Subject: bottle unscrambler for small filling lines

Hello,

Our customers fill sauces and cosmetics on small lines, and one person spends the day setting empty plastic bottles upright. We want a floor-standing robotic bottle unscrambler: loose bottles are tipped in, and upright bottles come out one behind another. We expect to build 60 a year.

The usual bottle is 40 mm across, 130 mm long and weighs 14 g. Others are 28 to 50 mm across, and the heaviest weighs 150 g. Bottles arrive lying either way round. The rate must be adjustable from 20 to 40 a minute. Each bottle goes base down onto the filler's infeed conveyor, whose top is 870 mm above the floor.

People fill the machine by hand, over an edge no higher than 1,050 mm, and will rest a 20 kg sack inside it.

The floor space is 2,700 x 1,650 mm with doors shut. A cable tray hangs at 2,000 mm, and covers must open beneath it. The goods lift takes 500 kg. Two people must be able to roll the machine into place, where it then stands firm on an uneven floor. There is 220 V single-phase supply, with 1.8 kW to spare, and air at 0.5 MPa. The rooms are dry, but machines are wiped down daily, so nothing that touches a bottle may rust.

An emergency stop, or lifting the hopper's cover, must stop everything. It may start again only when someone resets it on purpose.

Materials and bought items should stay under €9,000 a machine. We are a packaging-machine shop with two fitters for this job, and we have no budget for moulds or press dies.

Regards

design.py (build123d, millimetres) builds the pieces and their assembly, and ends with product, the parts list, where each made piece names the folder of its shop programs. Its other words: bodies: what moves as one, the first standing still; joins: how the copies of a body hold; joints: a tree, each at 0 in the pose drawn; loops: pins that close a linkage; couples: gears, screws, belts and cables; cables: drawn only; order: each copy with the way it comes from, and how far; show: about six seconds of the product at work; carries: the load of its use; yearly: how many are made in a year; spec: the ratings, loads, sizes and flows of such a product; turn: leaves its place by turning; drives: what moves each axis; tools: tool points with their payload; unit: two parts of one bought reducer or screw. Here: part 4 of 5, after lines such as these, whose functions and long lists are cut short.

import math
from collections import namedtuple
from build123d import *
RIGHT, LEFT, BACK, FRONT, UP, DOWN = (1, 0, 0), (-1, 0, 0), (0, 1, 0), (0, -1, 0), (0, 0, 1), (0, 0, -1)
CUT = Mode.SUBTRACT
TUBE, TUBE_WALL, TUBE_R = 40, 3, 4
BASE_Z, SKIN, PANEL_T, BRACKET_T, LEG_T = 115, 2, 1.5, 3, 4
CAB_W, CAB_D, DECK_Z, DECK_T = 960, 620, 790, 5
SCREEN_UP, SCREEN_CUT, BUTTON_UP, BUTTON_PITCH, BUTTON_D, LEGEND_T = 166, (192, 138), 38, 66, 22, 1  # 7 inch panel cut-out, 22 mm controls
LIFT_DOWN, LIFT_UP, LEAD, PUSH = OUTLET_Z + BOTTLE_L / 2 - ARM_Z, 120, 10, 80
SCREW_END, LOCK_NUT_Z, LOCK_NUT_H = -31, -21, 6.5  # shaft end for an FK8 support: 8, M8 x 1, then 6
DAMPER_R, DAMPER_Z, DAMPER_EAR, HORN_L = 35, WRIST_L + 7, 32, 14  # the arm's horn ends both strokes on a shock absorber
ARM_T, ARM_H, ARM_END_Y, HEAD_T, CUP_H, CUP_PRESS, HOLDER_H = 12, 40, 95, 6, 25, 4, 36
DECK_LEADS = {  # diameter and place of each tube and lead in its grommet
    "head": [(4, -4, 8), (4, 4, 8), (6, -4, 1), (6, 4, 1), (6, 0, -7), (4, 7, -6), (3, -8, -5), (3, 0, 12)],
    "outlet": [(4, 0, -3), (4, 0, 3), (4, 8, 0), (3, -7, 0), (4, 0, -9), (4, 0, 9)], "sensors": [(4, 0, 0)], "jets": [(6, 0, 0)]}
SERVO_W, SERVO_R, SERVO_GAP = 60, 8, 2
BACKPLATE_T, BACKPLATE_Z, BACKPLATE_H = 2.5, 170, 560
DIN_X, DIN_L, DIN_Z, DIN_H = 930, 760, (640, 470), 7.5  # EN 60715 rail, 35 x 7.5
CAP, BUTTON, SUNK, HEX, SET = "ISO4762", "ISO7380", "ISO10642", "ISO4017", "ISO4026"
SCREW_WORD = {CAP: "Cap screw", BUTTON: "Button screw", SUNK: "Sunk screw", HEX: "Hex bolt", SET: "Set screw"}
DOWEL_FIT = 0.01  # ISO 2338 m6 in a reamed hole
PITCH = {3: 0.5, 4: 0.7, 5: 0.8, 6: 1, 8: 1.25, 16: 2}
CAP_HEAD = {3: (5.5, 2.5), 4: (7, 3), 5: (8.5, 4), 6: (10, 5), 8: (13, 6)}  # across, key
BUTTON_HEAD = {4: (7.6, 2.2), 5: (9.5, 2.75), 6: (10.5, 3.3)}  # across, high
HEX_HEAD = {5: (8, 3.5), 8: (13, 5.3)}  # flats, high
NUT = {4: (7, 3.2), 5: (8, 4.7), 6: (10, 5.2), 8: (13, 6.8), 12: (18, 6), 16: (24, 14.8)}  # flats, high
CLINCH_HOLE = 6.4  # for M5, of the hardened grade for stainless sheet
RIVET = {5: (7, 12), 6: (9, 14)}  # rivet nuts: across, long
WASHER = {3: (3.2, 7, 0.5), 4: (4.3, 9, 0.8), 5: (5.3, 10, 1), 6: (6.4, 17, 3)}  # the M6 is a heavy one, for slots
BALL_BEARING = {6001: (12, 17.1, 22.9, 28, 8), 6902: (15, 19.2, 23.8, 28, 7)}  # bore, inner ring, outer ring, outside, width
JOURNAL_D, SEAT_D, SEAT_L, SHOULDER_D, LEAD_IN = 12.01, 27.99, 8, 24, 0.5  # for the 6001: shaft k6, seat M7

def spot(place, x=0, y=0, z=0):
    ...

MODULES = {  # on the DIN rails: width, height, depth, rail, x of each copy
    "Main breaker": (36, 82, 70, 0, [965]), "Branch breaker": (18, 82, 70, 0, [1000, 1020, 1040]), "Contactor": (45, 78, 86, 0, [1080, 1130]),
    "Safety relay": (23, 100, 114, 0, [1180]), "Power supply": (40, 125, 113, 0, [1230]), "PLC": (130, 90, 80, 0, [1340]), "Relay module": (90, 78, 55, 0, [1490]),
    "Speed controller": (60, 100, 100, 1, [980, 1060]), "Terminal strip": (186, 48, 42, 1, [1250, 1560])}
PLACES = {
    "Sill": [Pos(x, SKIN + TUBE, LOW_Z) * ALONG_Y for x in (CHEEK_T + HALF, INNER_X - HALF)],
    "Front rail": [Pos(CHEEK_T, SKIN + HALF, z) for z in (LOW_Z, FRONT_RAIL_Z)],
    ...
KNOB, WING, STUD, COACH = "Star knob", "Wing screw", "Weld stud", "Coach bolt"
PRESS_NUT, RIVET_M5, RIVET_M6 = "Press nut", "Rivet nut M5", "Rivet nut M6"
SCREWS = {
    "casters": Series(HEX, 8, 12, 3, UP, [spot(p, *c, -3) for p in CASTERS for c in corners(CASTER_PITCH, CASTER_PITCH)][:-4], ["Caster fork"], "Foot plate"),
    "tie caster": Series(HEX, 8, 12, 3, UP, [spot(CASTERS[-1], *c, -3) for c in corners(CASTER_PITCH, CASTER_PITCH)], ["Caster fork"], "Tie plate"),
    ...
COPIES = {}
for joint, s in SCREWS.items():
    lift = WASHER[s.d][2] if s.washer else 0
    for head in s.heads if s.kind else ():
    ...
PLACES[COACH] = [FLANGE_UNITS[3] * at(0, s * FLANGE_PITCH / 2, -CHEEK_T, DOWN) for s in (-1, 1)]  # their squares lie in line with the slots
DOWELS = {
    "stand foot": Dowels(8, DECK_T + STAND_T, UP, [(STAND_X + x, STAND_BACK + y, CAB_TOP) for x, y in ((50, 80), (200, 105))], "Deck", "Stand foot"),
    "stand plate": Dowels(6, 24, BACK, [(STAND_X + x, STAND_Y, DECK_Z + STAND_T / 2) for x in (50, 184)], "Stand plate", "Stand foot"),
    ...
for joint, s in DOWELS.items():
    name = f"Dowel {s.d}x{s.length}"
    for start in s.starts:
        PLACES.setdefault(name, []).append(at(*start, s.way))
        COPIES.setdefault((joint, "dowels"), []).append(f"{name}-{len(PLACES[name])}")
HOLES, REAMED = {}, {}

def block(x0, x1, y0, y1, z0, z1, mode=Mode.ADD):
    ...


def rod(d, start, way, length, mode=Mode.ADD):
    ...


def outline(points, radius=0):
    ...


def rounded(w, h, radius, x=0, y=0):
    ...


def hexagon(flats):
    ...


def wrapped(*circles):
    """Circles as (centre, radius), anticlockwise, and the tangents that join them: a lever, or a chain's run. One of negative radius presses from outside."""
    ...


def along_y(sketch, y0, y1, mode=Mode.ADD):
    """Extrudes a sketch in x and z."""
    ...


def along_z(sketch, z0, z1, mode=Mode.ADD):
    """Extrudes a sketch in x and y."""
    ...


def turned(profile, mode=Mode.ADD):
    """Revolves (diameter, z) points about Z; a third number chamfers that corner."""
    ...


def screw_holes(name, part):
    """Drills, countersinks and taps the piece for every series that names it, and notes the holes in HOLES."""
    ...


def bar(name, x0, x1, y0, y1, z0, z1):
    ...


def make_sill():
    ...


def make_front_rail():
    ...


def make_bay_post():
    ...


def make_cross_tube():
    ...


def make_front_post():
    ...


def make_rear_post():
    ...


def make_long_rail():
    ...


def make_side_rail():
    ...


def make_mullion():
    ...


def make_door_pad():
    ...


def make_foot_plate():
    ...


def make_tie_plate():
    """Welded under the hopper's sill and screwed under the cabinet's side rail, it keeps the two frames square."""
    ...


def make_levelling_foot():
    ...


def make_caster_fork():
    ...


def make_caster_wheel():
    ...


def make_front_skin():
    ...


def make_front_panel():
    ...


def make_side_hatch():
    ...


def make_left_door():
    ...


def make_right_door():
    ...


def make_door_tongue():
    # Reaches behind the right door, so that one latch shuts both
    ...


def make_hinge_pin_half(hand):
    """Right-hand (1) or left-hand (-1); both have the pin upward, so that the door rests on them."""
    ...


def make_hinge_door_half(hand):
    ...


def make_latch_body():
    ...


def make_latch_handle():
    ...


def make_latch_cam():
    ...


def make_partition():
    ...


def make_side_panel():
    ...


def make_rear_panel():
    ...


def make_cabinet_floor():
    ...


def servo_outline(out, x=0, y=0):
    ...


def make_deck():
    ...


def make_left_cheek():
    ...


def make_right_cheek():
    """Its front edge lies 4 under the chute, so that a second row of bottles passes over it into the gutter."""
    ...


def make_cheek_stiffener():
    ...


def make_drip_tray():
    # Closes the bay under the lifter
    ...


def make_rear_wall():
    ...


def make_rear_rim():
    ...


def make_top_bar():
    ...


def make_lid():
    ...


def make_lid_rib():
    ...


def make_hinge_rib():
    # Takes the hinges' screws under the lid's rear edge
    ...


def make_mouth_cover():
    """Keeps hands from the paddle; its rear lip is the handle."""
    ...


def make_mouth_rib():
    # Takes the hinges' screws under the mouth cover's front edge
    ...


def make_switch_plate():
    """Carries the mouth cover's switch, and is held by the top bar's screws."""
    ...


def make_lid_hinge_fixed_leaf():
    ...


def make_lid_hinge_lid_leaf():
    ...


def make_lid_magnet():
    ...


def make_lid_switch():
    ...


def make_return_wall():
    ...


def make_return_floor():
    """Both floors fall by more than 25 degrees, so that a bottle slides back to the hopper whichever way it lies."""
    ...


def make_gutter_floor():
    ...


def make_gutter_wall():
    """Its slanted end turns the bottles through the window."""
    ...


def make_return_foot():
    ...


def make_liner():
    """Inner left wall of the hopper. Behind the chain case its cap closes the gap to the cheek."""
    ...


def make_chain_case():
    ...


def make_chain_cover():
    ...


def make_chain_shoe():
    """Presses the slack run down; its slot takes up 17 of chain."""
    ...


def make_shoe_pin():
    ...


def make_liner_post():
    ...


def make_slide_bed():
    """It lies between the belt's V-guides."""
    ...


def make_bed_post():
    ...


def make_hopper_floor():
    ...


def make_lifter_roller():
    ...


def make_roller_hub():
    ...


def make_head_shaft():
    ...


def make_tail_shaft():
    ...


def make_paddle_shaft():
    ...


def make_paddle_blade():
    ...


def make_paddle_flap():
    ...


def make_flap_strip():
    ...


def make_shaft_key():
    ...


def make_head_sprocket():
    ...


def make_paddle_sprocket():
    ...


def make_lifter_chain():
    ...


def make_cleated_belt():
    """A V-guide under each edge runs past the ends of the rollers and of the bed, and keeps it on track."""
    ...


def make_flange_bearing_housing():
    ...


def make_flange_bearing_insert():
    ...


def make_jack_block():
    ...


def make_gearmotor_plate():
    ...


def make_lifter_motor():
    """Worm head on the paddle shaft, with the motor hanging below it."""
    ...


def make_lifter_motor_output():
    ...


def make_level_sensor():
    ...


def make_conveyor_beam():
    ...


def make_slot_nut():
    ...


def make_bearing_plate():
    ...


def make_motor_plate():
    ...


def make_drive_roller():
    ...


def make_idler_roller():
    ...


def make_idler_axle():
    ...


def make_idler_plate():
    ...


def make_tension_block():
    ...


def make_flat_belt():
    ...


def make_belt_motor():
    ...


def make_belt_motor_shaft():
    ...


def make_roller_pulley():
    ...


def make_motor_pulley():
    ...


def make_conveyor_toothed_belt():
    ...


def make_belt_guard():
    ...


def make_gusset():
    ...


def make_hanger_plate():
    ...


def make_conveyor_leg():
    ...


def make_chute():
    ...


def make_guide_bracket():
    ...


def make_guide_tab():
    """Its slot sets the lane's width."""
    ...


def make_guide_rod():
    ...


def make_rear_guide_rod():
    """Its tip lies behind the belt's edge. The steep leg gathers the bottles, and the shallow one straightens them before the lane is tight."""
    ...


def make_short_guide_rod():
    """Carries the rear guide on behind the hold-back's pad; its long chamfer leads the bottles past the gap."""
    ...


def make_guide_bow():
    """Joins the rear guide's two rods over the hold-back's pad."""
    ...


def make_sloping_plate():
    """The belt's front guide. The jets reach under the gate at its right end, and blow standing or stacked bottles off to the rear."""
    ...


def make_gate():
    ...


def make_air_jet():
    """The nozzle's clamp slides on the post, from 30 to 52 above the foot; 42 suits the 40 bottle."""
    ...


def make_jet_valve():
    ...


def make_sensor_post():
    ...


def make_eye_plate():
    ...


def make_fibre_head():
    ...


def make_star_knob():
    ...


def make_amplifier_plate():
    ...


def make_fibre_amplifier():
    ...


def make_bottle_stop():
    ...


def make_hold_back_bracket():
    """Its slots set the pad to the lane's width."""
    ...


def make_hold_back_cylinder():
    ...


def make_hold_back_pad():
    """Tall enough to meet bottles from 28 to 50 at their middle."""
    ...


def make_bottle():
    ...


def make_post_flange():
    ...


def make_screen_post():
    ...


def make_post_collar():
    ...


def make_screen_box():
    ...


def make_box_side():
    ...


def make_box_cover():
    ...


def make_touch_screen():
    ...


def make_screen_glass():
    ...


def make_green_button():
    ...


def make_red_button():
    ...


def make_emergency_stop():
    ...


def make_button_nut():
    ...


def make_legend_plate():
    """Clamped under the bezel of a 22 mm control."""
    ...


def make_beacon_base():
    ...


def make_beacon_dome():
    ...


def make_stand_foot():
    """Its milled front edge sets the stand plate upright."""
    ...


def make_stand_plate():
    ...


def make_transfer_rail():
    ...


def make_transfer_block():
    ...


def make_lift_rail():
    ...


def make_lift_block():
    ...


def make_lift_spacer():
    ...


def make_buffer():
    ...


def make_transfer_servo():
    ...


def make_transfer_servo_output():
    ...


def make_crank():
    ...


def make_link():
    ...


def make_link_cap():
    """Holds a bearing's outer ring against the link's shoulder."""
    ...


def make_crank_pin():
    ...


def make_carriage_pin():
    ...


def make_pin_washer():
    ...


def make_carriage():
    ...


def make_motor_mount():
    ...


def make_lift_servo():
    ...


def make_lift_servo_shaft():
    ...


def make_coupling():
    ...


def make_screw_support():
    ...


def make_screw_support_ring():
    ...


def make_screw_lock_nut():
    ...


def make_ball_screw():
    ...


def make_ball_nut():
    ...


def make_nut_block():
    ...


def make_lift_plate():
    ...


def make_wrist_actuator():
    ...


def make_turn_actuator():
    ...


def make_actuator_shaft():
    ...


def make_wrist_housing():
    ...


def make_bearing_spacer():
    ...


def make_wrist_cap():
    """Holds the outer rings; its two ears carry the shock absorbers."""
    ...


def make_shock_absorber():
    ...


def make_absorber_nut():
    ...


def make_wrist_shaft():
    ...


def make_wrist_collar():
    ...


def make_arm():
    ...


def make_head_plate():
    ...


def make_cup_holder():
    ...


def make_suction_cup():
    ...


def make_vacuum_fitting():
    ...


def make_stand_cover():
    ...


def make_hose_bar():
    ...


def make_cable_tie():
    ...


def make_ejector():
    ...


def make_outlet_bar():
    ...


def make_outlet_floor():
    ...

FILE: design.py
def make_pusher_cylinder():
    with BuildPart() as p:
        block(-21, 21, 0, PUSH + 46, 0, 17)
        for x in (-10, 10):
            rod(6.1, (x, 0, 9), BACK, PUSH + 30, CUT)
        for y in (10, PUSH + 36):
            rod(9, (12, y, 17), UP, 12)
            rod(8, (12, y, 24), LEFT, 16)
            rod(6, (12, y, 29), UP, 7)  # flow control
        screw_holes("Pusher cylinder", p.part)
    return p.part


def make_pusher_rods():
    with BuildPart() as p:
        block(-20, 20, -12, -2, 1, 16)
        for x in (-10, 10):
            rod(6, (x, -2, 9), BACK, PUSH + 32)
        screw_holes("Pusher rods", p.part)
    return p.part


def make_pusher_pad():
    with BuildPart() as p:
        along_y(rounded(46, 34, 4, 0, 18), -8, 0)
        screw_holes("Pusher pad", p.part)
    return p.part


def make_back_up_sensor():
    return bar("Back-up sensor", -8, 12, -12, 0, -17, 17)


# ======================================================================== Control gear
def make_backplate():
    return bar("Backplate", 5 - CAB_W / 2, CAB_W / 2 - 5, 0, BACKPLATE_T, 0, BACKPLATE_H)


def make_din_rail():
    with BuildPart() as p:
        block(0, DIN_L, -DIN_H, 0, -13.5, 13.5)
        block(0, DIN_L, -DIN_H, 1 - DIN_H, -17.5, 17.5)
        block(0, DIN_L, -DIN_H, -1, -12.5, 12.5, CUT)
        screw_holes("DIN rail", p.part)
    return p.part


def rail_module(name):
    """A stepped housing with a terminal shoulder above and below, and a foot that clips over the rail."""
    width, height, depth = MODULES[name][:3]
    with BuildPart() as p:
        block(-width / 2, width / 2, -0.65 * depth, 4, -height / 2, height / 2)
        block(-width / 2, width / 2, -depth, 0, -0.28 * height, 0.28 * height)
        block(-width / 2, width / 2, 0, 1, -17.5, 17.5, CUT)
        block(-width / 2, width / 2, 1, 4, -17, 17, CUT)
        block(-width / 2, width / 2, -14, 4, -22, -19, CUT)
        block(-width / 2, width / 2, -14, 0, -17.5, -16, CUT)
    return p.part


def make_servo_drive():
    with BuildPart() as p:
        block(-24, 24, -4, 0, -92, 92)
        block(-24, 24, -145, 0, -78, 78)
        for z in (-50, -10, 40):
            block(-12, 12, -157, -145, z - 14, z + 14)
        for y in range(-70, -10, 10):
            block(14, 24, y, y + 6, -78, 78, CUT)
        screw_holes("Servo drive", p.part)
    return p.part


VALVES, VALVE_PITCH = 6, 19


def make_valve_bank():
    with BuildPart() as p:
        block(-76, 76, -20, 0, -30, 30)
        for x in ((k - (VALVES - 1) / 2) * VALVE_PITCH for k in range(VALVES)):
            block(x - 9, x + 9, -48, -20, -28, 70)
            for z in (-10, 10):
                rod(10, (x, -48, z), FRONT, 14)
        rod(14, (76, -10, -15), RIGHT, 18)
        screw_holes("Valve bank", p.part)
    return p.part


def make_earth_bar():
    return bar("Earth bar", -60, 60, -7, 0, -6, 6)


def make_earth_lug():
    with BuildPart() as p:
        along_y(wrapped(((0, 0), 5), ((0, -11), 2.5)), 0, 1)
        rod(5, (0, 2.5, -9), DOWN, 10)
        screw_holes("Earth lug", p.part)
    return p.part


def make_isolator_body():
    return bar("Isolator body", -30, 30, -30, 30, -60, 0)


def make_isolator_knob():
    with BuildPart() as p:
        along_z(rounded(64, 64, 5), 0, 4)
        rod(46, (0, 0, 4), UP, 10)
        along_z(rounded(12, 46, 3), 14, 32)
        screw_holes("Isolator knob", p.part)
    return p.part


def make_air_set():
    """Filter regulator with gauge, dump valve and pressure switch; G1/4 inlet at the rear."""
    with BuildPart() as p:
        block(0, 3, -55, 55, -20, 55)
        block(3, 43, -45, 45, -20, 20)
        rod(34, (23, 22, -20), DOWN, 75)
        rod(28, (23, 22, 20), UP, 45)
        rod(40, (43, 22, 0), RIGHT, 20)
        block(10, 36, -36, -10, 20, 62)
        rod(14, (23, -60, 0), BACK, 120)
        screw_holes("Air set", p.part)
    return p.part


def make_cable_gland():
    with BuildPart() as p:
        turned([(0, -8), (16, -8), (16, 3.5), (15.2, 3.5), (15.2, 5.5), (21.2, 5.5), (21.2, 19), (15.2, 25), (0, 25)])
        along_z(hexagon(19), 0, 3.5)
        rod(10.5, (0, 0, -8), UP, 33, CUT)
    return p.part


def make_gland_nut():
    with BuildPart() as p:
        along_z(hexagon(22), 0, 5)
        rod(16, (0, 0, 0), UP, 5, CUT)
    return p.part


def grommet(wall):
    with BuildPart() as p:
        turned([(27, -2), (36, -2), (36, 0), (32, 0), (32, wall), (36, wall), (36, wall + 2), (27, wall + 2)])
    return p.part


def blind_grommet(way):
    """Closes a hole in the deck; its skin is pierced to hug each lead."""
    skin = DECK_T + 1
    with BuildPart() as p:
        turned([(29, -2), (36, -2), (36, 0), (32, 0), (32, DECK_T), (36, DECK_T), (36, DECK_T + 2), (0, DECK_T + 2), (0, skin), (29, skin)])
        for d, x, y in DECK_LEADS[way]:
            rod(d, (x, y, skin), UP, 1, CUT)
    return p.part


def make_servo_grommet():
    with BuildPart() as p:
        along_z(servo_outline(SERVO_GAP), 0, DECK_T)
        for z in (-2, DECK_T):
            along_z(servo_outline(SERVO_GAP + 3), z, z + 2)
        along_z(servo_outline(0), -2, DECK_T + 2, CUT)
    return p.part


# ======================================================================== Standard parts
def make_screw(kind, d, length):
    key = CAP_HEAD[d][1]
    with BuildPart() as p:
        tip = [(0, -length), (d, -length, 0.1 * d)]
        if kind == CAP:
            turned([*tip, (d, 0), (CAP_HEAD[d][0], 0), (CAP_HEAD[d][0], d, 0.1 * d), (0, d)])
            along_z(hexagon(key), 0.45 * d, d, CUT)
        elif kind == BUTTON:
            across, high = BUTTON_HEAD[d]
            turned([*tip, (d, 0), (across, 0), (across, 0.15 * high), (0.9 * across, 0.4 * high), (0.68 * across, 0.78 * high), (0.4 * across, high), (0, high)])
            along_z(hexagon(0.6 * d), 0.3 * high, high, CUT)
        elif kind == SUNK:
            turned([*tip, (d, -0.62 * d), (2.24 * d, 0), (0, 0)])
            along_z(hexagon(0.6 * d), -0.44 * d, 0, CUT)
        elif kind == HEX:
            turned([*tip, (d, 0), (0, 0)])
            along_z(hexagon(HEX_HEAD[d][0]), 0, HEX_HEAD[d][1])
        else:
            turned([*tip, (d, 0), (0, 0)])
            along_z(hexagon(d / 2), -d / 2, 0, CUT)
    return p.part


def make_nut(d):
    with BuildPart() as p:
        along_z(hexagon(NUT[d][0]), 0, NUT[d][1])
        rod(d, (0, 0, 0), UP, NUT[d][1], CUT)
    return p.part


def make_press_nut():
    with BuildPart() as p:
        turned([(5, -0.9), (CLINCH_HOLE, -0.9), (CLINCH_HOLE, 0), (8.7, 0), (8.7, 2), (5, 2)])
    return p.part


def make_rivet_nut(d):
    across, end = RIVET[d][0], RIVET[d][1] - TUBE_WALL
    with BuildPart() as p:
        turned([(d + 0.4, -TUBE_WALL), (across + 2 * LEAD_IN, -TUBE_WALL), (across, LEAD_IN - TUBE_WALL), (across, end, LEAD_IN), (d, end), (d, 2), (d + 0.4, 2)])
    return p.part


def make_wing_screw():
    with BuildPart() as p:
        turned([(0, -10), (5, -10, LEAD_IN), (5, 0), (10, 0), (8, 6.5), (0, 6.5)])
        along_y(outline([(-4, 1), (4, 1), (13, 8), (10, 13), (3, 6), (-3, 6), (-10, 13), (-13, 8)], 1.5), -1, 1)
    return p.part


def make_weld_stud():
    with BuildPart() as p:
        turned([(0, 0), (8.8, 0), (8.8, -1), (8, -1), (8, -20, LEAD_IN), (0, -20)])
    return p.part


def make_coach_bolt():
    with BuildPart() as p:
        turned([(0, -25), (8, -25, 0.8), (8, 0), (20, 0), (20, 1), (15, 3.2), (8, 4.4), (0, 4.6)])
        block(-4.1, 4.1, -4.1, 4.1, -4.8, 0)
    return p.part


def make_dowel(d, length):
    with BuildPart() as p:
        turned([(0, 0), (d + DOWEL_FIT, 0, 0.1 * d), (d + DOWEL_FIT, length, 0.1 * d), (0, length)])
    return p.part


def make_washer(d):
    bore, outside, t = WASHER[d]
    with BuildPart() as p:
        turned([(bore, 0), (outside, 0), (outside, t), (bore, t)])
    return p.part


def make_bearing_ring(number, outer):
    bore, inner, shield, outside, width = BALL_BEARING[number]
    small, large = (inner + 0.1, outside) if outer else (bore, inner)
    with BuildPart() as p:
        if outer:
            turned([(small, 0.3), (shield, 0.3), (shield, 0), (large, 0), (large, width), (shield, width), (shield, width - 0.3), (small, width - 0.3)])
        else:
            turned([(small, 0), (large, 0), (large, width), (small, width)])
    return p.part


def placed(name, piece):
    return [place * piece for place in PLACES[name]]


if __name__ == "__main__":
    assembly = Compound(children=[
        *placed("Sill", make_sill()),  # Sill
        *placed("Front rail", make_front_rail()),  # Front rail
        *placed("Bay post", make_bay_post()),  # Bay post
        *placed("Cross tube", make_cross_tube()),  # Cross tube
        *placed("Front post", make_front_post()),  # Front post
        *placed("Rear post", make_rear_post()),  # Rear post
        *placed("Long rail", make_long_rail()),  # Long rail
        *placed("Side rail", make_side_rail()),  # Side rail
        *placed("Mullion", make_mullion()),  # Mullion
        *placed("Door pad", make_door_pad()),  # Door pad
        *placed("Foot plate", make_foot_plate()),  # Foot plate
        *placed("Tie plate", make_tie_plate()),  # Tie plate
        *placed("Levelling foot", make_levelling_foot()),  # Levelling foot
        *placed("Foot nut", make_nut(16)),  # Foot nut
        *placed("Caster fork", make_caster_fork()),  # Caster fork
        *placed("Caster wheel", make_caster_wheel()),  # Caster wheel
        *placed("Front skin", make_front_skin()),  # Front skin
        *placed("Front panel", make_front_panel()),  # Front panel
        *placed("Side hatch", make_side_hatch()),  # Side hatch
        *placed("Left door", make_left_door()),  # Left door
        *placed("Right door", make_right_door()),  # Right door
        *placed("Door tongue", make_door_tongue()),  # Door tongue
        *placed("Hinge pin half", make_hinge_pin_half(1)),  # Hinge pin half
        *placed("Hinge door half", make_hinge_door_half(1)),  # Hinge door half
        *placed("Left hinge pin half", make_hinge_pin_half(-1)),  # Left hinge pin half
        *placed("Left hinge door half", make_hinge_door_half(-1)),  # Left hinge door half
        *placed("Latch body", make_latch_body()),  # Latch body
        *placed("Latch handle", make_latch_handle()),  # Latch handle
        *placed("Latch cam", make_latch_cam()),  # Latch cam
        *placed("Partition", make_partition()),  # Partition
        *placed("Side panel", make_side_panel()),  # Side panel
        *placed("Rear panel", make_rear_panel()),  # Rear panel
        *placed("Cabinet floor", make_cabinet_floor()),  # Cabinet floor

        *placed("Deck", make_deck()),  # Deck
        *placed("Left cheek", make_left_cheek()),  # Left cheek
        *placed("Right cheek", make_right_cheek()),  # Right cheek
        *placed("Cheek stiffener", make_cheek_stiffener()),  # Cheek stiffener
        *placed("Drip tray", make_drip_tray()),  # Drip tray
        *placed("Rear wall", make_rear_wall()),  # Rear wall
        *placed("Rear rim", make_rear_rim()),  # Rear rim
        *placed("Top bar", make_top_bar()),  # Top bar
        *placed("Lid", make_lid()),  # Lid
        *placed("Lid rib", make_lid_rib()),  # Lid rib
        *placed("Hinge rib", make_hinge_rib()),  # Hinge rib
        *placed("Mouth cover", make_mouth_cover()),  # Mouth cover
        *placed("Mouth rib", make_mouth_rib()),  # Mouth rib
        *placed("Switch plate", make_switch_plate()),  # Switch plate
        *placed("Lid hinge fixed leaf", make_lid_hinge_fixed_leaf()),  # Lid hinge fixed leaf
        *placed("Lid hinge lid leaf", make_lid_hinge_lid_leaf()),  # Lid hinge lid leaf
        *placed("Lid magnet", make_lid_magnet()),  # Lid magnet
        *placed("Lid switch", make_lid_switch()),  # Lid switch
        *placed("Return wall", make_return_wall()),  # Return wall
        *placed("Return floor", make_return_floor()),  # Return floor
        *placed("Gutter floor", make_gutter_floor()),  # Gutter floor
        *placed("Gutter wall", make_gutter_wall()),  # Gutter wall
        *placed("Return foot", make_return_foot()),  # Return foot
        *placed("Liner", make_liner()),  # Liner
        *placed("Chain case", make_chain_case()),  # Chain case
        *placed("Chain cover", make_chain_cover()),  # Chain cover
        *placed("Chain shoe", make_chain_shoe()),  # Chain shoe
        *placed("Shoe pin", make_shoe_pin()),  # Shoe pin
        *placed("Liner post", make_liner_post()),  # Liner post
        *placed("Slide bed", make_slide_bed()),  # Slide bed
        *placed("Bed post", make_bed_post()),  # Bed post
        *placed("Hopper floor", make_hopper_floor()),  # Hopper floor
        *placed("Lifter roller", make_lifter_roller()),  # Lifter roller
        *placed("Roller hub", make_roller_hub()),  # Roller hub
        *placed("Head shaft", make_head_shaft()),  # Head shaft
        *placed("Tail shaft", make_tail_shaft()),  # Tail shaft
        *placed("Paddle shaft", make_paddle_shaft()),  # Paddle shaft
        *placed("Paddle blade", make_paddle_blade()),  # Paddle blade
        *placed("Paddle flap", make_paddle_flap()),  # Paddle flap
        *placed("Flap strip", make_flap_strip()),  # Flap strip
        *placed("Shaft key", make_shaft_key()),  # Shaft key
        *placed("Head sprocket", make_head_sprocket()),  # Head sprocket
        *placed("Paddle sprocket", make_paddle_sprocket()),  # Paddle sprocket
        *placed("Lifter chain", make_lifter_chain()),  # Lifter chain
        *placed("Cleated belt", make_cleated_belt()),  # Cleated belt
        *placed("Flange bearing housing", make_flange_bearing_housing()),  # Flange bearing housing
        *placed("Flange bearing insert", make_flange_bearing_insert()),  # Flange bearing insert
        *placed("Jack block", make_jack_block()),  # Jack block
        *placed("Jack nut", make_nut(8)),  # Jack nut
        *placed("Gearmotor plate", make_gearmotor_plate()),  # Gearmotor plate
        *placed("Lifter motor", make_lifter_motor()),  # Lifter motor
        *placed("Lifter motor output", make_lifter_motor_output()),  # Lifter motor output
        *placed("Level sensor", make_level_sensor()),  # Level sensor
        *placed("Thin nut", make_nut(12)),  # Thin nut
        *placed("Conveyor beam", make_conveyor_beam()),  # Conveyor beam
        *placed("Bearing plate", make_bearing_plate()),  # Bearing plate
        *placed("Motor plate", make_motor_plate()),  # Motor plate
        *placed("Drive roller", make_drive_roller()),  # Drive roller
        *placed("Idler roller", make_idler_roller()),  # Idler roller
        *placed("Idler axle", make_idler_axle()),  # Idler axle
        *placed("Idler plate", make_idler_plate()),  # Idler plate
        *placed("Tension block", make_tension_block()),  # Tension block
        *placed("Tracking nut", make_nut(5)),  # Tracking nut
        *placed("Bearing 6001 inner", make_bearing_ring(6001, outer=False)),  # Bearing 6001 inner
        *placed("Bearing 6001 outer", make_bearing_ring(6001, outer=True)),  # Bearing 6001 outer
        *placed("Flat belt", make_flat_belt()),  # Flat belt
        *placed("Belt motor", make_belt_motor()),  # Belt motor
        *placed("Belt motor shaft", make_belt_motor_shaft()),  # Belt motor shaft
        *placed("Roller pulley", make_roller_pulley()),  # Roller pulley
        *placed("Motor pulley", make_motor_pulley()),  # Motor pulley
        *placed("Conveyor toothed belt", make_conveyor_toothed_belt()),  # Conveyor toothed belt
        *placed("Belt guard", make_belt_guard()),  # Belt guard
        *placed("Gusset", make_gusset()),  # Gusset
        *placed("Hanger plate", make_hanger_plate()),  # Hanger plate
        *placed("Conveyor leg", make_conveyor_leg()),  # Conveyor leg
        *placed("Chute", make_chute()),  # Chute
        *placed("Guide bracket", make_guide_bracket()),  # Guide bracket
        *placed("Guide tab", make_guide_tab()),  # Guide tab
        *placed("Guide rod", make_guide_rod()),  # Guide rod
        *placed("Rear guide rod", make_rear_guide_rod()),  # Rear guide rod
        *placed("Short guide rod", make_short_guide_rod()),  # Short guide rod
        *placed("Guide bow", make_guide_bow()),  # Guide bow
        *placed("Sloping plate", make_sloping_plate()),  # Sloping plate
        *placed("Gate", make_gate()),  # Gate
        *placed("Air jet", make_air_jet()),  # Air jet
        *placed("Sensor post", make_sensor_post()),  # Sensor post
        *placed("Eye plate", make_eye_plate()),  # Eye plate
        *placed("Fibre head", make_fibre_head()),  # Fibre head
        *placed("Fibre nut", make_nut(4)),  # Fibre nut
        *placed("Amplifier plate", make_amplifier_plate()),  # Amplifier plate
        *placed("Fibre amplifier", make_fibre_amplifier()),  # Fibre amplifier
        *placed("Jet valve", make_jet_valve()),  # Jet valve
        *placed("Bottle stop", make_bottle_stop()),  # Bottle stop
        *placed("Hold-back bracket", make_hold_back_bracket()),  # Hold-back bracket
        *placed("Hold-back cylinder", make_hold_back_cylinder()),  # Hold-back cylinder
        *placed("Hold-back pad", make_hold_back_pad()),  # Hold-back pad
        *placed("Held bottle", make_bottle()),  # Held bottle
        *placed("Next bottle", make_bottle()),  # Next bottle
        *placed("Post flange", make_post_flange()),  # Post flange
        *placed("Screen post", make_screen_post()),  # Screen post
        *placed("Post collar", make_post_collar()),  # Post collar
        *placed("Screen box", make_screen_box()),  # Screen box
        *placed("Box side", make_box_side()),  # Box side
        *placed("Box cover", make_box_cover()),  # Box cover
        *placed("Touch screen", make_touch_screen()),  # Touch screen
        *placed("Screen glass", make_screen_glass()),  # Screen glass
        *placed("Green button", make_green_button()),  # Green button
        *placed("Red button", make_red_button()),  # Red button
        *placed("Emergency stop", make_emergency_stop()),  # Emergency stop
        *placed("Button nut", make_button_nut()),  # Button nut
        *placed("Legend plate", make_legend_plate()),  # Legend plate
        *placed("Beacon base", make_beacon_base()),  # Beacon base
        *placed("Beacon dome", make_beacon_dome()),  # Beacon dome
        *placed("Stand foot", make_stand_foot()),  # Stand foot
        *placed("Stand plate", make_stand_plate()),  # Stand plate
        *placed("Transfer rail", make_transfer_rail()),  # Transfer rail
        *placed("Transfer block", make_transfer_block()),  # Transfer block
        *placed("Transfer servo", make_transfer_servo()),  # Transfer servo
        *placed("Transfer servo output", make_transfer_servo_output()),  # Transfer servo output
        *placed("Crank", make_crank()),  # Crank
        *placed("Link", make_link()),  # Link
        *placed("Link cap", make_link_cap()),  # Link cap
        *placed("Buffer", make_buffer()),  # Buffer
        *placed("Crank pin", make_crank_pin()),  # Crank pin
        *placed("Carriage pin", make_carriage_pin()),  # Carriage pin
        *placed("Pin washer", make_pin_washer()),  # Pin washer
        *placed("Carriage", make_carriage()),  # Carriage
        *placed("Lift rail", make_lift_rail()),  # Lift rail
        *placed("Lift block", make_lift_block()),  # Lift block
        *placed("Lift spacer", make_lift_spacer()),  # Lift spacer
        *placed("Motor mount", make_motor_mount()),  # Motor mount
        *placed("Lift servo", make_lift_servo()),  # Lift servo
        *placed("Lift servo shaft", make_lift_servo_shaft()),  # Lift servo shaft
        *placed("Coupling", make_coupling()),  # Coupling
        *placed("Screw support", make_screw_support()),  # Screw support
        *placed("Screw support ring", make_screw_support_ring()),  # Screw support ring
        *placed("Screw lock nut", make_screw_lock_nut()),  # Screw lock nut
        *placed("Ball screw", make_ball_screw()),  # Ball screw
        *placed("Ball nut", make_ball_nut()),  # Ball nut
        *placed("Nut block", make_nut_block()),  # Nut block
        *placed("Lift plate", make_lift_plate()),  # Lift plate
        *placed("Wrist actuator", make_wrist_actuator()),  # Wrist actuator
        *placed("Wrist actuator shaft", make_actuator_shaft()),  # Wrist actuator shaft
        *placed("Wrist housing", make_wrist_housing()),  # Wrist housing
        *placed("Bearing 6902 inner", make_bearing_ring(6902, outer=False)),  # Bearing 6902 inner
        *placed("Bearing 6902 outer", make_bearing_ring(6902, outer=True)),  # Bearing 6902 outer
        *placed("Bearing spacer", make_bearing_spacer()),  # Bearing spacer
        *placed("Wrist cap", make_wrist_cap()),  # Wrist cap
        *placed("Shock absorber", make_shock_absorber()),  # Shock absorber
        *placed("Absorber nut", make_absorber_nut()),  # Absorber nut
        *placed("Wrist shaft", make_wrist_shaft()),  # Wrist shaft
        *placed("Wrist collar", make_wrist_collar()),  # Wrist collar
        *placed("Arm", make_arm()),  # Arm
        *placed("Head plate", make_head_plate()),  # Head plate
        *placed("Turn actuator", make_turn_actuator()),  # Turn actuator
        *placed("Turn actuator shaft", make_actuator_shaft()),  # Turn actuator shaft
        *placed("Cup holder", make_cup_holder()),  # Cup holder
        *placed("Suction cup", make_suction_cup()),  # Suction cup
        *placed("Vacuum fitting", make_vacuum_fitting()),  # Vacuum fitting
        *placed("Stand cover", make_stand_cover()),  # Stand cover
        *placed("Hose bar", make_hose_bar()),  # Hose bar
        *placed("Cable tie", make_cable_tie()),  # Cable tie
        *placed("Ejector", make_ejector()),  # Ejector
        *placed("Outlet bar", make_outlet_bar()),  # Outlet bar
        *placed("Outlet floor", make_outlet_floor()),  # Outlet floor
        *placed("Pusher cylinder", make_pusher_cylinder()),  # Pusher cylinder
        *placed("Pusher rods", make_pusher_rods()),  # Pusher rods
        *placed("Pusher pad", make_pusher_pad()),  # Pusher pad
        *placed("Back-up sensor", make_back_up_sensor()),  # Back-up sensor
        *placed("Backplate", make_backplate()),  # Backplate
        *placed("DIN rail", make_din_rail()),  # DIN rail
        *placed("Main breaker", rail_module("Main breaker")),  # Main breaker
        *placed("Branch breaker", rail_module("Branch breaker")),  # Branch breaker
        *placed("Contactor", rail_module("Contactor")),  # Contactor
        *placed("Safety relay", rail_module("Safety relay")),  # Safety relay
        *placed("Power supply", rail_module("Power supply")),  # Power supply
        *placed("PLC", rail_module("PLC")),  # PLC
        *placed("Relay module", rail_module("Relay module")),  # Relay module
        *placed("Speed controller", rail_module("Speed controller")),  # Speed controller
        *placed("Terminal strip", rail_module("Terminal strip")),  # Terminal strip
        *placed("Servo drive", make_servo_drive()),  # Servo drive
        *placed("Valve bank", make_valve_bank()),  # Valve bank
        *placed("Earth bar", make_earth_bar()),  # Earth bar
        *placed("Earth lug", make_earth_lug()),  # Earth lug
        *placed("Isolator body", make_isolator_body()),  # Isolator body
        *placed("Isolator knob", make_isolator_knob()),  # Isolator knob
        *placed("Air set", make_air_set()),  # Air set
        *placed("Cable gland", make_cable_gland()),  # Cable gland
        *placed("Gland nut", make_gland_nut()),  # Gland nut
        *placed("Plate grommet", grommet(DECK_T)),  # Plate grommet
        *placed("Head grommet", blind_grommet("head")),  # Head grommet
        *placed("Outlet grommet", blind_grommet("outlet")),  # Outlet grommet
        *placed("Sensors grommet", blind_grommet("sensors")),  # Sensors grommet
        *placed("Jets grommet", blind_grommet("jets")),  # Jets grommet
        *placed("Servo grommet", make_servo_grommet()),  # Servo grommet
        *placed("Panel grommet", grommet(SKIN)),  # Panel grommet
        *placed("Rivet nut M6", make_rivet_nut(6)),  # Rivet nut M6
        *placed("Press nut", make_press_nut()),  # Press nut
        *placed("Rivet nut M5", make_rivet_nut(5)),  # Rivet nut M5
        *placed("Washer M6", make_washer(6)),  # Washer M6
        *placed("Weld stud", make_weld_stud()),  # Weld stud
        *placed("Coach bolt", make_coach_bolt()),  # Coach bolt
        *placed("Dowel 4x16", make_dowel(4, 16)),  # Dowel 4x16
        *placed("Dowel 4x18", make_dowel(4, 18)),  # Dowel 4x18
        *placed("Dowel 4x20", make_dowel(4, 20)),  # Dowel 4x20
        *placed("Dowel 6x24", make_dowel(6, 24)),  # Dowel 6x24
        *placed("Dowel 8x20", make_dowel(8, 20)),  # Dowel 8x20
        *placed("Nut M8", make_nut(8)),  # Nut M8
        *placed("Slot nut", make_slot_nut()),  # Slot nut
        *placed("Nut M6", make_nut(6)),  # Nut M6
        *placed("Star knob", make_star_knob()),  # Star knob
        *placed("Washer M5", make_washer(5)),  # Washer M5
        *placed("Wing screw", make_wing_screw()),  # Wing screw
        *placed("Washer M4", make_washer(4)),  # Washer M4
        *placed("Washer M3", make_washer(3)),  # Washer M3
        *placed("Button screw M4x6", make_screw(BUTTON, 4, 6)),  # Button screw M4x6
        *placed("Button screw M4x8", make_screw(BUTTON, 4, 8)),  # Button screw M4x8
        *placed("Button screw M4x10", make_screw(BUTTON, 4, 10)),  # Button screw M4x10
        *placed("Button screw M4x12", make_screw(BUTTON, 4, 12)),  # Button screw M4x12
        *placed("Button screw M5x6", make_screw(BUTTON, 5, 6)),  # Button screw M5x6
        *placed("Button screw M5x8", make_screw(BUTTON, 5, 8)),  # Button screw M5x8
        *placed("Button screw M5x10", make_screw(BUTTON, 5, 10)),  # Button screw M5x10
        *placed("Button screw M5x12", make_screw(BUTTON, 5, 12)),  # Button screw M5x12
        *placed("Button screw M5x16", make_screw(BUTTON, 5, 16)),  # Button screw M5x16
        *placed("Button screw M5x20", make_screw(BUTTON, 5, 20)),  # Button screw M5x20
        *placed("Button screw M6x12", make_screw(BUTTON, 6, 12)),  # Button screw M6x12
        *placed("Button screw M6x16", make_screw(BUTTON, 6, 16)),  # Button screw M6x16
        *placed("Button screw M6x20", make_screw(BUTTON, 6, 20)),  # Button screw M6x20
        *placed("Cap screw M3x6", make_screw(CAP, 3, 6)),  # Cap screw M3x6
        *placed("Cap screw M3x8", make_screw(CAP, 3, 8)),  # Cap screw M3x8
        *placed("Cap screw M3x12", make_screw(CAP, 3, 12)),  # Cap screw M3x12
        *placed("Cap screw M3x16", make_screw(CAP, 3, 16)),  # Cap screw M3x16
        *placed("Cap screw M3x20", make_screw(CAP, 3, 20)),  # Cap screw M3x20
        *placed("Cap screw M3x50", make_screw(CAP, 3, 50)),  # Cap screw M3x50
        *placed("Cap screw M4x8", make_screw(CAP, 4, 8)),  # Cap screw M4x8
        *placed("Cap screw M4x10", make_screw(CAP, 4, 10)),  # Cap screw M4x10
        *placed("Cap screw M4x12", make_screw(CAP, 4, 12)),  # Cap screw M4x12
        *placed("Cap screw M4x14", make_screw(CAP, 4, 14)),  # Cap screw M4x14
        *placed("Cap screw M4x16", make_screw(CAP, 4, 16)),  # Cap screw M4x16
        *placed("Cap screw M4x20", make_screw(CAP, 4, 20)),  # Cap screw M4x20
        *placed("Cap screw M4x30", make_screw(CAP, 4, 30)),  # Cap screw M4x30
        *placed("Cap screw M4x55", make_screw(CAP, 4, 55)),  # Cap screw M4x55
        *placed("Cap screw M5x6", make_screw(CAP, 5, 6)),  # Cap screw M5x6
        *placed("Cap screw M5x8", make_screw(CAP, 5, 8)),  # Cap screw M5x8
        *placed("Cap screw M5x10", make_screw(CAP, 5, 10)),  # Cap screw M5x10
        *placed("Cap screw M5x12", make_screw(CAP, 5, 12)),  # Cap screw M5x12
        *placed("Cap screw M5x16", make_screw(CAP, 5, 16)),  # Cap screw M5x16
        *placed("Cap screw M5x20", make_screw(CAP, 5, 20)),  # Cap screw M5x20
        *placed("Cap screw M5x25", make_screw(CAP, 5, 25)),  # Cap screw M5x25
        *placed("Cap screw M6x16", make_screw(CAP, 6, 16)),  # Cap screw M6x16
        *placed("Cap screw M6x25", make_screw(CAP, 6, 25)),  # Cap screw M6x25
        *placed("Cap screw M6x30", make_screw(CAP, 6, 30)),  # Cap screw M6x30
        *placed("Cap screw M6x35", make_screw(CAP, 6, 35)),  # Cap screw M6x35
        *placed("Cap screw M6x80", make_screw(CAP, 6, 80)),  # Cap screw M6x80
        *placed("Cap screw M8x30", make_screw(CAP, 8, 30)),  # Cap screw M8x30
        *placed("Cap screw M8x55", make_screw(CAP, 8, 55)),  # Cap screw M8x55
        *placed("Hex bolt M5x40", make_screw(HEX, 5, 40)),  # Hex bolt M5x40
        *placed("Hex bolt M8x12", make_screw(HEX, 8, 12)),  # Hex bolt M8x12
        *placed("Hex bolt M8x25", make_screw(HEX, 8, 25)),  # Hex bolt M8x25
        *placed("Hex bolt M8x50", make_screw(HEX, 8, 50)),  # Hex bolt M8x50
        *placed("Set screw M4x6", make_screw(SET, 4, 6)),  # Set screw M4x6
        *placed("Set screw M4x8", make_screw(SET, 4, 8)),  # Set screw M4x8
        *placed("Set screw M4x10", make_screw(SET, 4, 10)),  # Set screw M4x10
        *placed("Set screw M5x6", make_screw(SET, 5, 6)),  # Set screw M5x6
        *placed("Set screw M5x8", make_screw(SET, 5, 8)),  # Set screw M5x8
        *placed("Set screw M6x8", make_screw(SET, 6, 8)),  # Set screw M6x8
        *placed("Set screw M6x10", make_screw(SET, 6, 10)),  # Set screw M6x10
        *placed("Set screw M6x12", make_screw(SET, 6, 12)),  # Set screw M6x12
        *placed("Sunk screw M4x12", make_screw(SUNK, 4, 12)),  # Sunk screw M4x12
        *placed("Sunk screw M4x16", make_screw(SUNK, 4, 16)),  # Sunk screw M4x16
        *placed("Sunk screw M4x20", make_screw(SUNK, 4, 20)),  # Sunk screw M4x20
        *placed("Sunk screw M6x20", make_screw(SUNK, 6, 20)),  # Sunk screw M6x20
    ])


# ======================================================================== The product
STAINLESS, ALUMINIUM, ACETAL, RUBBER, GALVANISED = "stainless steel 304", "aluminium 6061-T6", "acetal (POM)", "rubber NBR", "galvanised steel DX51D"
MADE = {
    (STAINLESS, "brushed stainless steel"): [
        "Sill", "Front rail", "Bay post", "Cross tube", "Front post", "Rear post", "Long rail", "Side rail", "Mullion", "Foot plate", "Tie plate", "Front skin", "Front panel", "Side hatch",
        "Left door", "Right door", "Door tongue", "Partition", "Side panel", "Rear panel", "Cabinet floor", "Deck", "Left cheek", "Right cheek", "Cheek stiffener", "Drip tray", "Rear wall", "Rear rim",
        "Lid", "Lid rib", "Hinge rib", "Mouth cover", "Mouth rib", "Switch plate", "Return wall", "Return floor", "Gutter floor", "Gutter wall", "Return foot", "Liner", "Chain case", "Chain cover", "Shoe pin", "Liner post", "Slide bed", "Bed post", "Hopper floor", "Lifter roller", "Roller hub", "Head shaft",
        "Tail shaft", "Paddle shaft", "Paddle blade", "Flap strip", "Jack block", "Drive roller", "Idler axle", "Belt guard", "Gusset", "Hanger plate", "Conveyor leg", "Chute",
        "Guide bracket", "Guide tab", "Guide rod", "Rear guide rod", "Short guide rod", "Guide bow", "Sloping plate", "Gate", "Sensor post", "Eye plate", "Hold-back bracket", "Amplifier plate", "Post flange", "Screen post", "Post collar", "Screen box", "Box side",
        "Box cover", "Crank pin", "Carriage pin", "Pin washer", "Link cap", "Bearing spacer", "Wrist cap", "Wrist shaft", "Wrist collar", "Stand cover", "Hose bar", "Outlet floor"],
    (ALUMINIUM, "anodised aluminium"): ["Top bar", "Gearmotor plate", "Conveyor beam", "Bearing plate", "Motor plate", "Idler roller", "Idler plate", "Tension block", "Arm", "Head plate", "Cup holder", "Outlet bar"],
    (ALUMINIUM, "black anodised"): ["Stand foot", "Stand plate", "Crank", "Link", "Carriage", "Motor mount", "Nut block", "Lift spacer", "Lift plate", "Wrist housing"],
    (ACETAL, "white plastic"): ["Chain shoe", "Bottle stop", "Pusher pad"],
    (RUBBER, "#24383c rubber"): ["Paddle flap"],
    (GALVANISED, "zinc steel"): ["Backplate"],
}
BLACK, GREY, PALE, METAL, STEEL = "black plastic", "grey plastic", "light grey plastic", "aluminium", "stainless steel"
BOUGHT = {  # name as sold: its parts, each with finish and grams
    "levelling foot M16 x 160, pad 120": [("Levelling foot", BLACK, 520)],
    "swivel caster 75, plate 84 x 84, 150 kg": [("Caster fork", "zinc steel", 520), ("Caster wheel", "black rubber", 190)],
    "weld-on hinge 10 x 54, right-hand, stainless": [("Hinge pin half", STEEL, 25), ("Hinge door half", STEEL, 20)],
    "weld-on hinge 10 x 54, left-hand, stainless": [("Left hinge pin half", STEEL, 25), ("Left hinge door half", STEEL, 20)],
    "quarter-turn cabinet latch with L handle": [("Latch body", "chrome", 140), ("Latch handle", "chrome", 150)],
    "latch cam 45 for a 7 mm square": [("Latch cam", "zinc steel", 25)],
    "self-adhesive EPDM foam tape 25 x 4": [("Door pad", "black foam", 4)],
    "coded magnet for a safety switch": [("Lid magnet", "#a81f35 plastic", 20)],
    "magnetic safety switch 24 V, two contacts": [("Lid switch", "#a81f35 plastic", 25)],
    "one-way friction torque hinge 48 wide, 11 N m, opens 95 degrees": [("Lid hinge fixed leaf", STEEL, 40), ("Lid hinge lid leaf", STEEL, 35)],
    "parallel key DIN 6885 A 6 x 6 x 25": [("Shaft key", "steel", 7)],
    "stainless sprocket 06B-1, 40 teeth, bore 20 with keyway": [("Head sprocket", STEEL, 650)],
    "stainless sprocket 06B-1, 15 teeth, bore 20 with keyway": [("Paddle sprocket", STEEL, 150)],
    "stainless roller chain 06B-1, 106 links with a clip link": [("Lifter chain", STEEL, 415)],
    "PVC belt 654 wide, 2065 inside, with 30 cleats of 12, two V-guides K6 and stainless hinged lacing": [("Cleated belt", "#1c2e2e rubber", 6500)],  # 5 short of its path, for its tension
    "flange bearing unit UFL004, bore 20, stainless": [("Flange bearing housing", STEEL, 170), ("Flange bearing insert", "steel", 100)],
    "worm gear motor 220 V 120 W, 50:1, hollow shaft 20": [("Lifter motor", "#8d9096 paint", 5000), ("Lifter motor output", "steel", 280)],
    "photoelectric sensor M12, 24 V 30 mA": [("Level sensor", BLACK, 40)],
    "ring cable lug M5, 4 mm2": [("Earth lug", "tin", 2)],
    "slot nut M5 for slot 8": [("Slot nut", "zinc steel", 7)],
    "PVC belt 100 wide, 4120 inside, with stainless hinged lacing": [("Flat belt", "#2f6b55 rubber", 950)],
    "gear motor 90 mm, 220 V 60 W, 20:1": [("Belt motor", "#26272b paint", 3700), ("Belt motor shaft", "steel", 65)],
    "timing pulley HTD 5M, 24 teeth, bore 12": [("Roller pulley", METAL, 45)],
    "timing pulley HTD 5M, 24 teeth, bore 15": [("Motor pulley", METAL, 40)],
    "timing belt HTD 255-5M-9": [("Conveyor toothed belt", "black rubber", 10)],
    "air nozzle in a clamp on an 8 mm post with foot, 6 mm tube": [("Air jet", METAL, 35)],
    "flow control valve with two outlets, 6 mm tube": [("Jet valve", BLACK, 35)],
    "through-beam fibre head M4": [("Fibre head", STEEL, 4)],
    "star knob 32, M5 x 12": [("Star knob", BLACK, 14)],
    "wing screw DIN 316 M5 x 10, stainless": [(WING, STEEL, 7)],
    "weld stud M8 x 20, stainless": [(STUD, STEEL, 7)],
    "coach bolt DIN 603 M8 x 25, stainless": [(COACH, STEEL, 16)],
    "four-channel fibre amplifier 24 V 80 mA": [("Fibre amplifier", BLACK, 130)],
    "guided air cylinder 6 x 25 with rubber pad 26 x 28 and flow controls": [("Hold-back cylinder", METAL, 75), ("Hold-back pad", "#26272b paint", 27)],
    "plastic bottle 40 x 130, clear": [("Held bottle", "clear", 14)],
    "plastic bottle 40 x 130, green": [("Next bottle", "#62d23c plastic", 14)],
    "touch screen 7 inch, 24 V 7 W": [("Touch screen", "#2c2830 plastic", 760), ("Screen glass", "#7f8488 plastic", 40)],
    "lit push button 22 mm, 24 V": [("Green button", "#1c6b45 plastic", 45)],
    "push button 22 mm, 24 V": [("Red button", "#a81f35 plastic", 45)],
    "emergency stop button 22 mm, two contacts": [("Emergency stop", "#d0304a plastic", 65)],
    "ring nut M22 x 1": [("Button nut", BLACK, 3)],
    "legend plate for a 22 mm control, blank": [("Legend plate", BLACK, 1)],
    "warning beacon 24 V 5 W": [("Beacon base", "white plastic", 210), ("Beacon dome", "#dc2048 plastic", 90)],
    "profile rail HGR15 x 470 with two HGH15CA blocks": [("Transfer rail", "steel", 685), ("Transfer block", "steel", 180)],
    "profile rail MGN15 x 280 with MGN15H block": [("Lift rail", "blackened steel", 300), ("Lift block", "steel", 92)],
    "polyurethane buffer 12 x 12 with a 4.5 hole": [("Buffer", BLACK, 2)],
    "servo motor 220 V 400 W with absolute encoder and right-angle planetary gearbox 50:1, flange output": [("Transfer servo", "#26272b paint", 2800), ("Transfer servo output", "steel", 210)],
    "servo motor 220 V 100 W with absolute encoder and 24 V brake": [("Lift servo", "#26272b paint", 700), ("Lift servo shaft", "steel", 14)],
    "clamp coupling 20 x 25, bores 8 and 6": [("Coupling", METAL, 18)],
    "fixed support bearing FK8": [("Screw support", "blackened steel", 120), ("Screw support ring", "steel", 12)],
    "bearing lock nut RN8, M8 x 1": [("Screw lock nut", "blackened steel", 7)],
    "ball screw 12 x 10, 331 long, end machined for FK8": [("Ball screw", "blackened steel", 258), ("Ball nut", "blackened steel", 150)],
    "vane rotary actuator size 30, 100 degrees, with switch unit and two flow controls": [("Wrist actuator", "#3a3b40 paint", 250), ("Wrist actuator shaft", "steel", 16)],
    "vane rotary actuator size 30, 180 degrees, with switches and two flow controls": [("Turn actuator", METAL, 205), ("Turn actuator shaft", "steel", 16)],
    "miniature shock absorber M6 x 0.75, stroke 4, 0.5 J, with stop cap": [("Shock absorber", STEEL, 6)],
    "thin nut M6 x 0.75, 8 across": [("Absorber nut", STEEL, 0.4)],
    "bellows suction cup 20, nitrile, M5": [("Suction cup", "black rubber", 6)],
    "push-in fitting M5, 6 mm tube": [("Vacuum fitting", STEEL, 5)],
    "nylon cable tie 3.6 x 100": [("Cable tie", "white plastic", 0.5)],
    "vacuum ejector with filter and 24 V vacuum switch": [("Ejector", BLACK, 30)],
    "twin-rod air cylinder 10 x 80 with switches and two flow controls": [("Pusher cylinder", "#3a3b46 paint", 190), ("Pusher rods", STEEL, 65)],
    "photoelectric sensor 24 V 30 mA": [("Back-up sensor", PALE, 20)],
    "DIN rail 35 x 7.5 x 760": [("DIN rail", "zinc steel", 250)],
    "residual-current breaker 2 pole 230 V 16 A": [("Main breaker", PALE, 220)],
    "circuit breaker 1 pole 230 V 6 A": [("Branch breaker", PALE, 110)],
    "contactor 12 A with mirror contact, coil 24 V": [("Contactor", GREY, 480)],
    "two-channel safety relay 24 V, monitored reset, four safety contacts and a signal contact": [("Safety relay", "#e0b820 plastic", 200)],
    "power supply 220 V to 24 V 5 A": [("Power supply", METAL, 600)],
    "PLC 24 V, 24 inputs, 16 transistor outputs": [("PLC", GREY, 600)],
    "relay module 24 V, 4 channels": [("Relay module", "#2f6b55 plastic", 160)],
    "motor speed controller 220 V 200 W": [("Speed controller", PALE, 380)],
    "terminal strip, 30 ways, 24 A": [("Terminal strip", GREY, 260)],
    "servo drive 220 V 400 W with dynamic brake": [("Servo drive", BLACK, 900)],
    "valve bank, six 5/2 solenoid valves 24 V 2.5 W": [("Valve bank", METAL, 1120)],
    "earth bar, 12 ways": [("Earth bar", "brass", 90)],
    "isolator switch 230 V 25 A": [("Isolator body", BLACK, 130), ("Isolator knob", "#d0304a plastic", 50)],
    "filter regulator G1/4 with 24 V dump valve and pressure switch": [("Air set", GREY, 620)],
    "thin-head rivet nut M5, 7 x 12, stainless": [(RIVET_M5, STEEL, 2)],
    "thin-head rivet nut M6, 9 x 14, stainless": [(RIVET_M6, STEEL, 4)],
    "heavy washer DIN 7349 M6, stainless": [("Washer M6", STEEL, 5)],
    "gland lock nut M16 x 1.5": [("Gland nut", BLACK, 2)],
    "rubber grommet 32 for 5 mm": [("Plate grommet", "black rubber", 4)],
    "rubber grommet 32 for 2 mm": [("Panel grommet", "black rubber", 3)],
    **{f"blind rubber grommet 32 for 5 mm, pierced for {', '.join(str(d) for d, _, _ in leads)} mm": [(f"{way.capitalize()} grommet", "black rubber", 4)] for way, leads in DECK_LEADS.items()},
    "rubber edge trim for 5 mm plate, 240 long": [("Servo grommet", "black rubber", 9)],
}
STANDARD = {
    "Foot nut": "ISO4032 M16", "Nut M8": "ISO4032 M8", "Nut M6": "ISO4032 M6", "Jack nut": "ISO4032 M8", "Tracking nut": "ISO4032 M5", "Press nut": "CLINCH M5", "Fibre nut": "ISO4032 M4", "Thin nut": "ISO4035 M12x1", "Cable gland": "GLAND M16",
    **{f"Washer M{d}": f"ISO7089 M{d}" for d in (3, 4, 5)},
    **{f"Dowel {s.d}x{s.length}": f"ISO2338 {s.d}x{s.length}" for s in DOWELS.values()},
    **{f"Bearing {n} {r}": f"BEARING {n}" for n in BALL_BEARING for r in ("inner", "outer")},
    **{f"{SCREW_WORD[s.kind]} M{s.d}x{s.length}": f"{s.kind} M{s.d}x{s.length}" for s in SCREWS.values() if s.kind in SCREW_WORD}}
THREADS = {  # male, diameter, pitch, from z, to z
    "Levelling foot": (True, 16, 2, 30, 190), "Level sensor": (True, 12, 1, -12, 0), "Slot nut": (False, 5, 0.8, 0, 5), "Fibre head": (True, 4, 0.7, -10, 0), "Star knob": (True, 5, 0.8, 0, -12),
    "Green button": (True, BUTTON_D, 1, 0, -14), "Red button": (True, BUTTON_D, 1, 0, -14), "Emergency stop": (True, BUTTON_D, 1, 0, -14), "Button nut": (False, BUTTON_D, 1, 0, 7),
    "Suction cup": (True, 5, 0.8, 0, 5), "Vacuum fitting": (True, 5, 0.8, 0, -4), "Gland nut": (False, 16, 1.5, 0, 5), "Shock absorber": (True, 6, 0.75, ARM_T / 2 + 4, DAMPER_EAR + 10), "Absorber nut": (False, 6, 0.75, 0, 2),
    WING: (True, 5, 0.8, 0, -10), STUD: (True, 8, 1.25, -2, -20), COACH: (True, 8, 1.25, -6, -25), "Ball screw": (True, 8, 1, LOCK_NUT_Z, LOCK_NUT_Z + 8), "Screw lock nut": (False, 8, 1, 0, LOCK_NUT_H),
    **{f"Rivet nut M{d}": (False, d, PITCH[d], 2, length - TUBE_WALL) for d, (_, length) in RIVET.items()}}


def bought_piece(sold_as, name, finish, grams):
    threads = [{"male": False, "d": h.d, "pitch": PITCH[h.d], "from": h.at, "to": h.at + h.way * h.thread} for h in HOLES.get(name, []) if h.thread]
    if name in THREADS:
        male, d, pitch, z0, z1 = THREADS[name]
        threads.append({"male": male, "d": d, "pitch": pitch, "from": (0, 0, z0), "to": (0, 0, z1)})
    piece = {"bought": sold_as, "finish": finish, "grams": grams}
    if threads:
        piece["threads"] = threads
    if name == "Door pad":
        piece["material"] = "foam"
    if name.endswith(" grommet"):
        piece["material"] = RUBBER
    if name.endswith(" bottle"):
        piece["prop"] = True
    return piece


def every(*names):
    """Copies by name: "Deck" gives all of a piece, "Sill-1" that one."""
    return [c for n in names for c in ([f"{n}-{k + 1}" for k in range(len(PLACES[n]))] if n in PLACES else [n])]


def fasteners(*joints):
    return [c for j in joints for role in ("washers", "screws", "dowels") for c in COPIES.get((j, role), [])]


def joined(how, one, *others):
    return [[every(one)[0], c, how] for c in every(*others)]


def put(way, *names, travel=1500):
    return {"put": every(*names), "from": list(way), "travel": travel}


def fasten(*joints):
    """Steps that run in the screws of each series, washers first."""
    return [put(-Vector(SCREWS[j].way), *COPIES[j, role], travel=SCREWS[j].length + 2) for j in joints for role in ("washers", "screws") if (j, role) in COPIES]


def reach_in(joint, clear, *moves):
    """Screws that are brought in through an opening: clear along their axis, then the moves that lead outside."""
    return {"put": COPIES[joint, "screws"], "path": [-Vector(SCREWS[joint].way) * clear, *moves]}


def under_blocks(joint, covered, aside):
    """Rail screws: the blocks are pushed aside for those that they cover."""
    step = fasten(joint)[0]
    return [{**step, "put": step["put"][covered:]}, {**step, "put": step["put"][:covered], "aside": aside}]


def group(name, *steps):
    return {"group": name, "steps": [s for step in steps for s in (step if isinstance(step, list) else [step])]}


def with_nuts(name):
    """A sheet with its press nuts, made up before it goes in."""
    return group(name.lower() + " with nuts", put(UP, name), *[put(s.way, *COPIES[j, "nuts"], travel=10) for j, s in SCREWS.items() if s.into == PRESS_NUT and s.through[-1] == name])


def set_nuts(*joints):
    """Rivet nuts, which are set once the frame is welded."""
    return [put(-Vector(SCREWS[j].way), *COPIES[j, "nuts"], travel=20) for j in joints]


def set_dowels(*joints):
    return [put(-Vector(DOWELS[j].way), *COPIES[j, "dowels"], travel=DOWELS[j].length + 2) for j in joints]


def rivet_joins(joint):
    """Each rivet nut with the tube that it is set in."""
    s = SCREWS[joint]
    tubes = dict(zip(every(s.through[-1]), PLACES[s.through[-1]]))
    off_axis = lambda tube, head: math.hypot(*tuple(spot(tubes[tube].inverse(), *head))[1:])
    return [[min(tubes, key=lambda tube: off_axis(tube, head)), nut, "crimp"] for head, nut in zip(s.heads, COPIES[joint, "nuts"])]


def wound(name):
    return {"put": every(name), "in_place": "wound"}


def hinge(name, on, point, axis, travel=None, **more):
    return {"name": name, "type": "hinge", "on": on, "moves": name, "at": list(point), "axis": list(axis), **({"range": travel} if travel else {}), **more}


def slide(name, on, point, axis, travel, **more):
    return {**hinge(name, on, point, axis, travel, **more), "type": "slide"}


def roller_group(k, shaft):
    return group(f"roller {k}", put(UP, f"Lifter roller-{k}"), put(LEFT, f"Roller hub-{2 * k - 1}"), put(RIGHT, f"Roller hub-{2 * k}"), put(RIGHT, shaft), fasten(f"roller {k}"))


def bearing(k, number=6001):
    return f"Bearing {number} inner-{k}", f"Bearing {number} outer-{k}"


def flange_unit(*ks):
    return [f"Flange bearing {part}-{k}" for k in ks for part in ("housing", "insert")]


BODIES = {
    "frame": every("Left cheek"),
    "paddle": every("Paddle shaft", "Paddle blade", "Paddle flap", "Flap strip", "Shaft key-2", "Shaft key-3", "Paddle sprocket", "Lifter motor output", "Flange bearing insert-5") + fasteners("flap 1", "flap 2", "paddle sprocket", "insert 5", "motor collar"),
    "lifter": every("Head shaft", "Lifter roller-1", "Roller hub-1", "Roller hub-2", "Shaft key-1", "Head sprocket", "Flange bearing insert-1", "Flange bearing insert-3") + fasteners("roller 1", "head sprocket", "insert 1", "insert 3"),
    "lifter tail": every("Tail shaft", "Lifter roller-2", "Roller hub-3", "Roller hub-4", "Flange bearing insert-2", "Flange bearing insert-4") + fasteners("roller 2", "insert 2", "insert 4"),
    "belt motor": every("Belt motor shaft", "Motor pulley") + fasteners("motor pulley"),
    "belt": every("Drive roller", "Roller pulley", "Bearing 6001 inner-1", "Bearing 6001 inner-2") + fasteners("roller pulley"),
    "belt idler": every("Idler roller", "Bearing 6001 outer-3", "Bearing 6001 outer-4"),
    "crank": every("Crank", "Transfer servo output", "Crank pin", "Pin washer-1", "Bearing 6001 inner-5") + fasteners("crank", "crank pin"),
    "link": every("Link", "Link cap", "Bearing 6001 outer-5", "Bearing 6001 outer-6") + fasteners("link caps"),
    "transfer": every("Carriage", "Transfer block", "Carriage pin", "Pin washer-2", "Bearing 6001 inner-6", "Lift rail", "Motor mount", "Lift servo", "Screw support", "Buffer-3", "Buffer-4")
    + fasteners("carriage", "carriage pin", "lift buffers", "lift rail", "motor mount", "lift servo", "screw support"),
    "lift screw": every("Ball screw", "Coupling", "Lift servo shaft", "Screw support ring", "Screw lock nut"),
    "lift": every("Lift plate", "Lift block", "Lift spacer", "Nut block", "Ball nut", "Wrist actuator", "Wrist housing", "Bearing 6902 outer", "Bearing spacer", "Wrist cap", "Shock absorber", "Absorber nut")
    + fasteners("lift plate", "nut block", "ball nut", "wrist actuator", "wrist housing"),
    "wrist": every("Wrist shaft", "Wrist actuator shaft", "Wrist collar", "Bearing 6902 inner", "Arm", "Head plate", "Turn actuator") + fasteners("wrist collar", "arm", "head plate", "turn actuator"),
    "turn": every("Turn actuator shaft", "Cup holder", "Suction cup", "Vacuum fitting") + fasteners("cup holder"),
    "bottle": every("Held bottle"),
    "hold-back": every("Hold-back pad"),
    "pusher": every("Pusher rods", "Pusher pad") + fasteners("pusher pad"),
    "lid": every("Lid", "Lid rib", "Hinge rib", "Lid magnet-1") + every("Lid hinge lid leaf")[:3] + fasteners("lid leaves", "lid rib", "lid magnet"),
    "mouth cover": every("Mouth cover", "Mouth rib", "Lid magnet-2") + every("Lid hinge lid leaf")[3:] + fasteners("mouth leaves", "mouth magnet"),
    "left door": every("Left door", "Door tongue", "Left hinge door half"),
    "right door": every("Right door", "Latch body", "Hinge door half") + fasteners("latch"),
    "latch": every("Latch handle", "Latch cam") + fasteners("latch cam"),
}

JOINS = [  # welds are TIG, stitched on sheet; the studs are set with a stud gun
    *joined("weld", "Sill-1", "Cross tube", "Front rail-1", "Foot plate-1", "Foot plate-3", "Left cheek"), *joined("weld", "Sill-2", "Cross tube", "Front rail-1", "Foot plate-4", "Tie plate"),
    *joined("weld", "Front rail-1", "Bay post", "Front skin"), *joined("weld", "Front rail-2", "Bay post", "Front skin"), *joined("weld", "Left cheek", "Bay post-1"),
    *[[post, "Left cheek-1", "weld"] for post in every("Liner post", *COPIES["left head bearing", "screws"])], *joined("weld", "Right cheek", *COPIES["right bearings", "screws"]),
    *joined("weld", "Front post-1", "Long rail-1", "Long rail-3", "Side rail-1", "Side rail-2"), *joined("weld", "Front post-2", "Long rail-1", "Long rail-3", "Side rail-3", "Side rail-4"),
    *joined("weld", "Rear post-1", "Long rail-2", "Long rail-4", "Side rail-1", "Side rail-2"), *joined("weld", "Rear post-2", "Long rail-2", "Long rail-4", "Side rail-3", "Side rail-4"),
    *joined("weld", "Side rail-5", "Long rail-3", "Long rail-4"), *joined("weld", "Mullion", "Long rail-1", "Long rail-3"),
    *joined("weld", "Long rail-1", "Foot plate-2"), *joined("weld", "Long rail-2", "Foot plate-5", "Foot plate-6"),
    *joined("weld", "Front post-1", "Left hinge pin half"), *joined("weld", "Front post-2", "Hinge pin half"),
    *joined("weld", "Left door", "Left hinge door half", "Door tongue"), *joined("weld", "Right door", "Hinge door half"),
    *joined("weld", "Return wall", "Return floor", "Return foot"), *joined("weld", "Gutter floor", "Gutter wall", "Return floor"), *joined("weld", "Slide bed", "Bed post"),
    *joined("weld", "Paddle shaft", "Paddle blade"), *joined("weld", "Liner", "Chain case"), *joined("weld", "Lid", "Hinge rib"), *joined("weld", "Mouth cover", "Mouth rib"),
    *joined("weld", "Lifter roller-1", "Roller hub-1", "Roller hub-2"), *joined("weld", "Lifter roller-2", "Roller hub-3", "Roller hub-4"),
    *joined("weld", "Guide rod", "Guide tab-1", "Guide tab-2", "Guide tab-3"), *joined("weld", "Rear guide rod", "Guide tab-4", "Guide tab-5", "Guide bow"), *joined("weld", "Short guide rod", "Guide tab-6", "Guide bow"),
    *[j for joint, s in SCREWS.items() if s.into == PRESS_NUT for j in joined("press", s.through[-1], *COPIES[joint, "nuts"])],
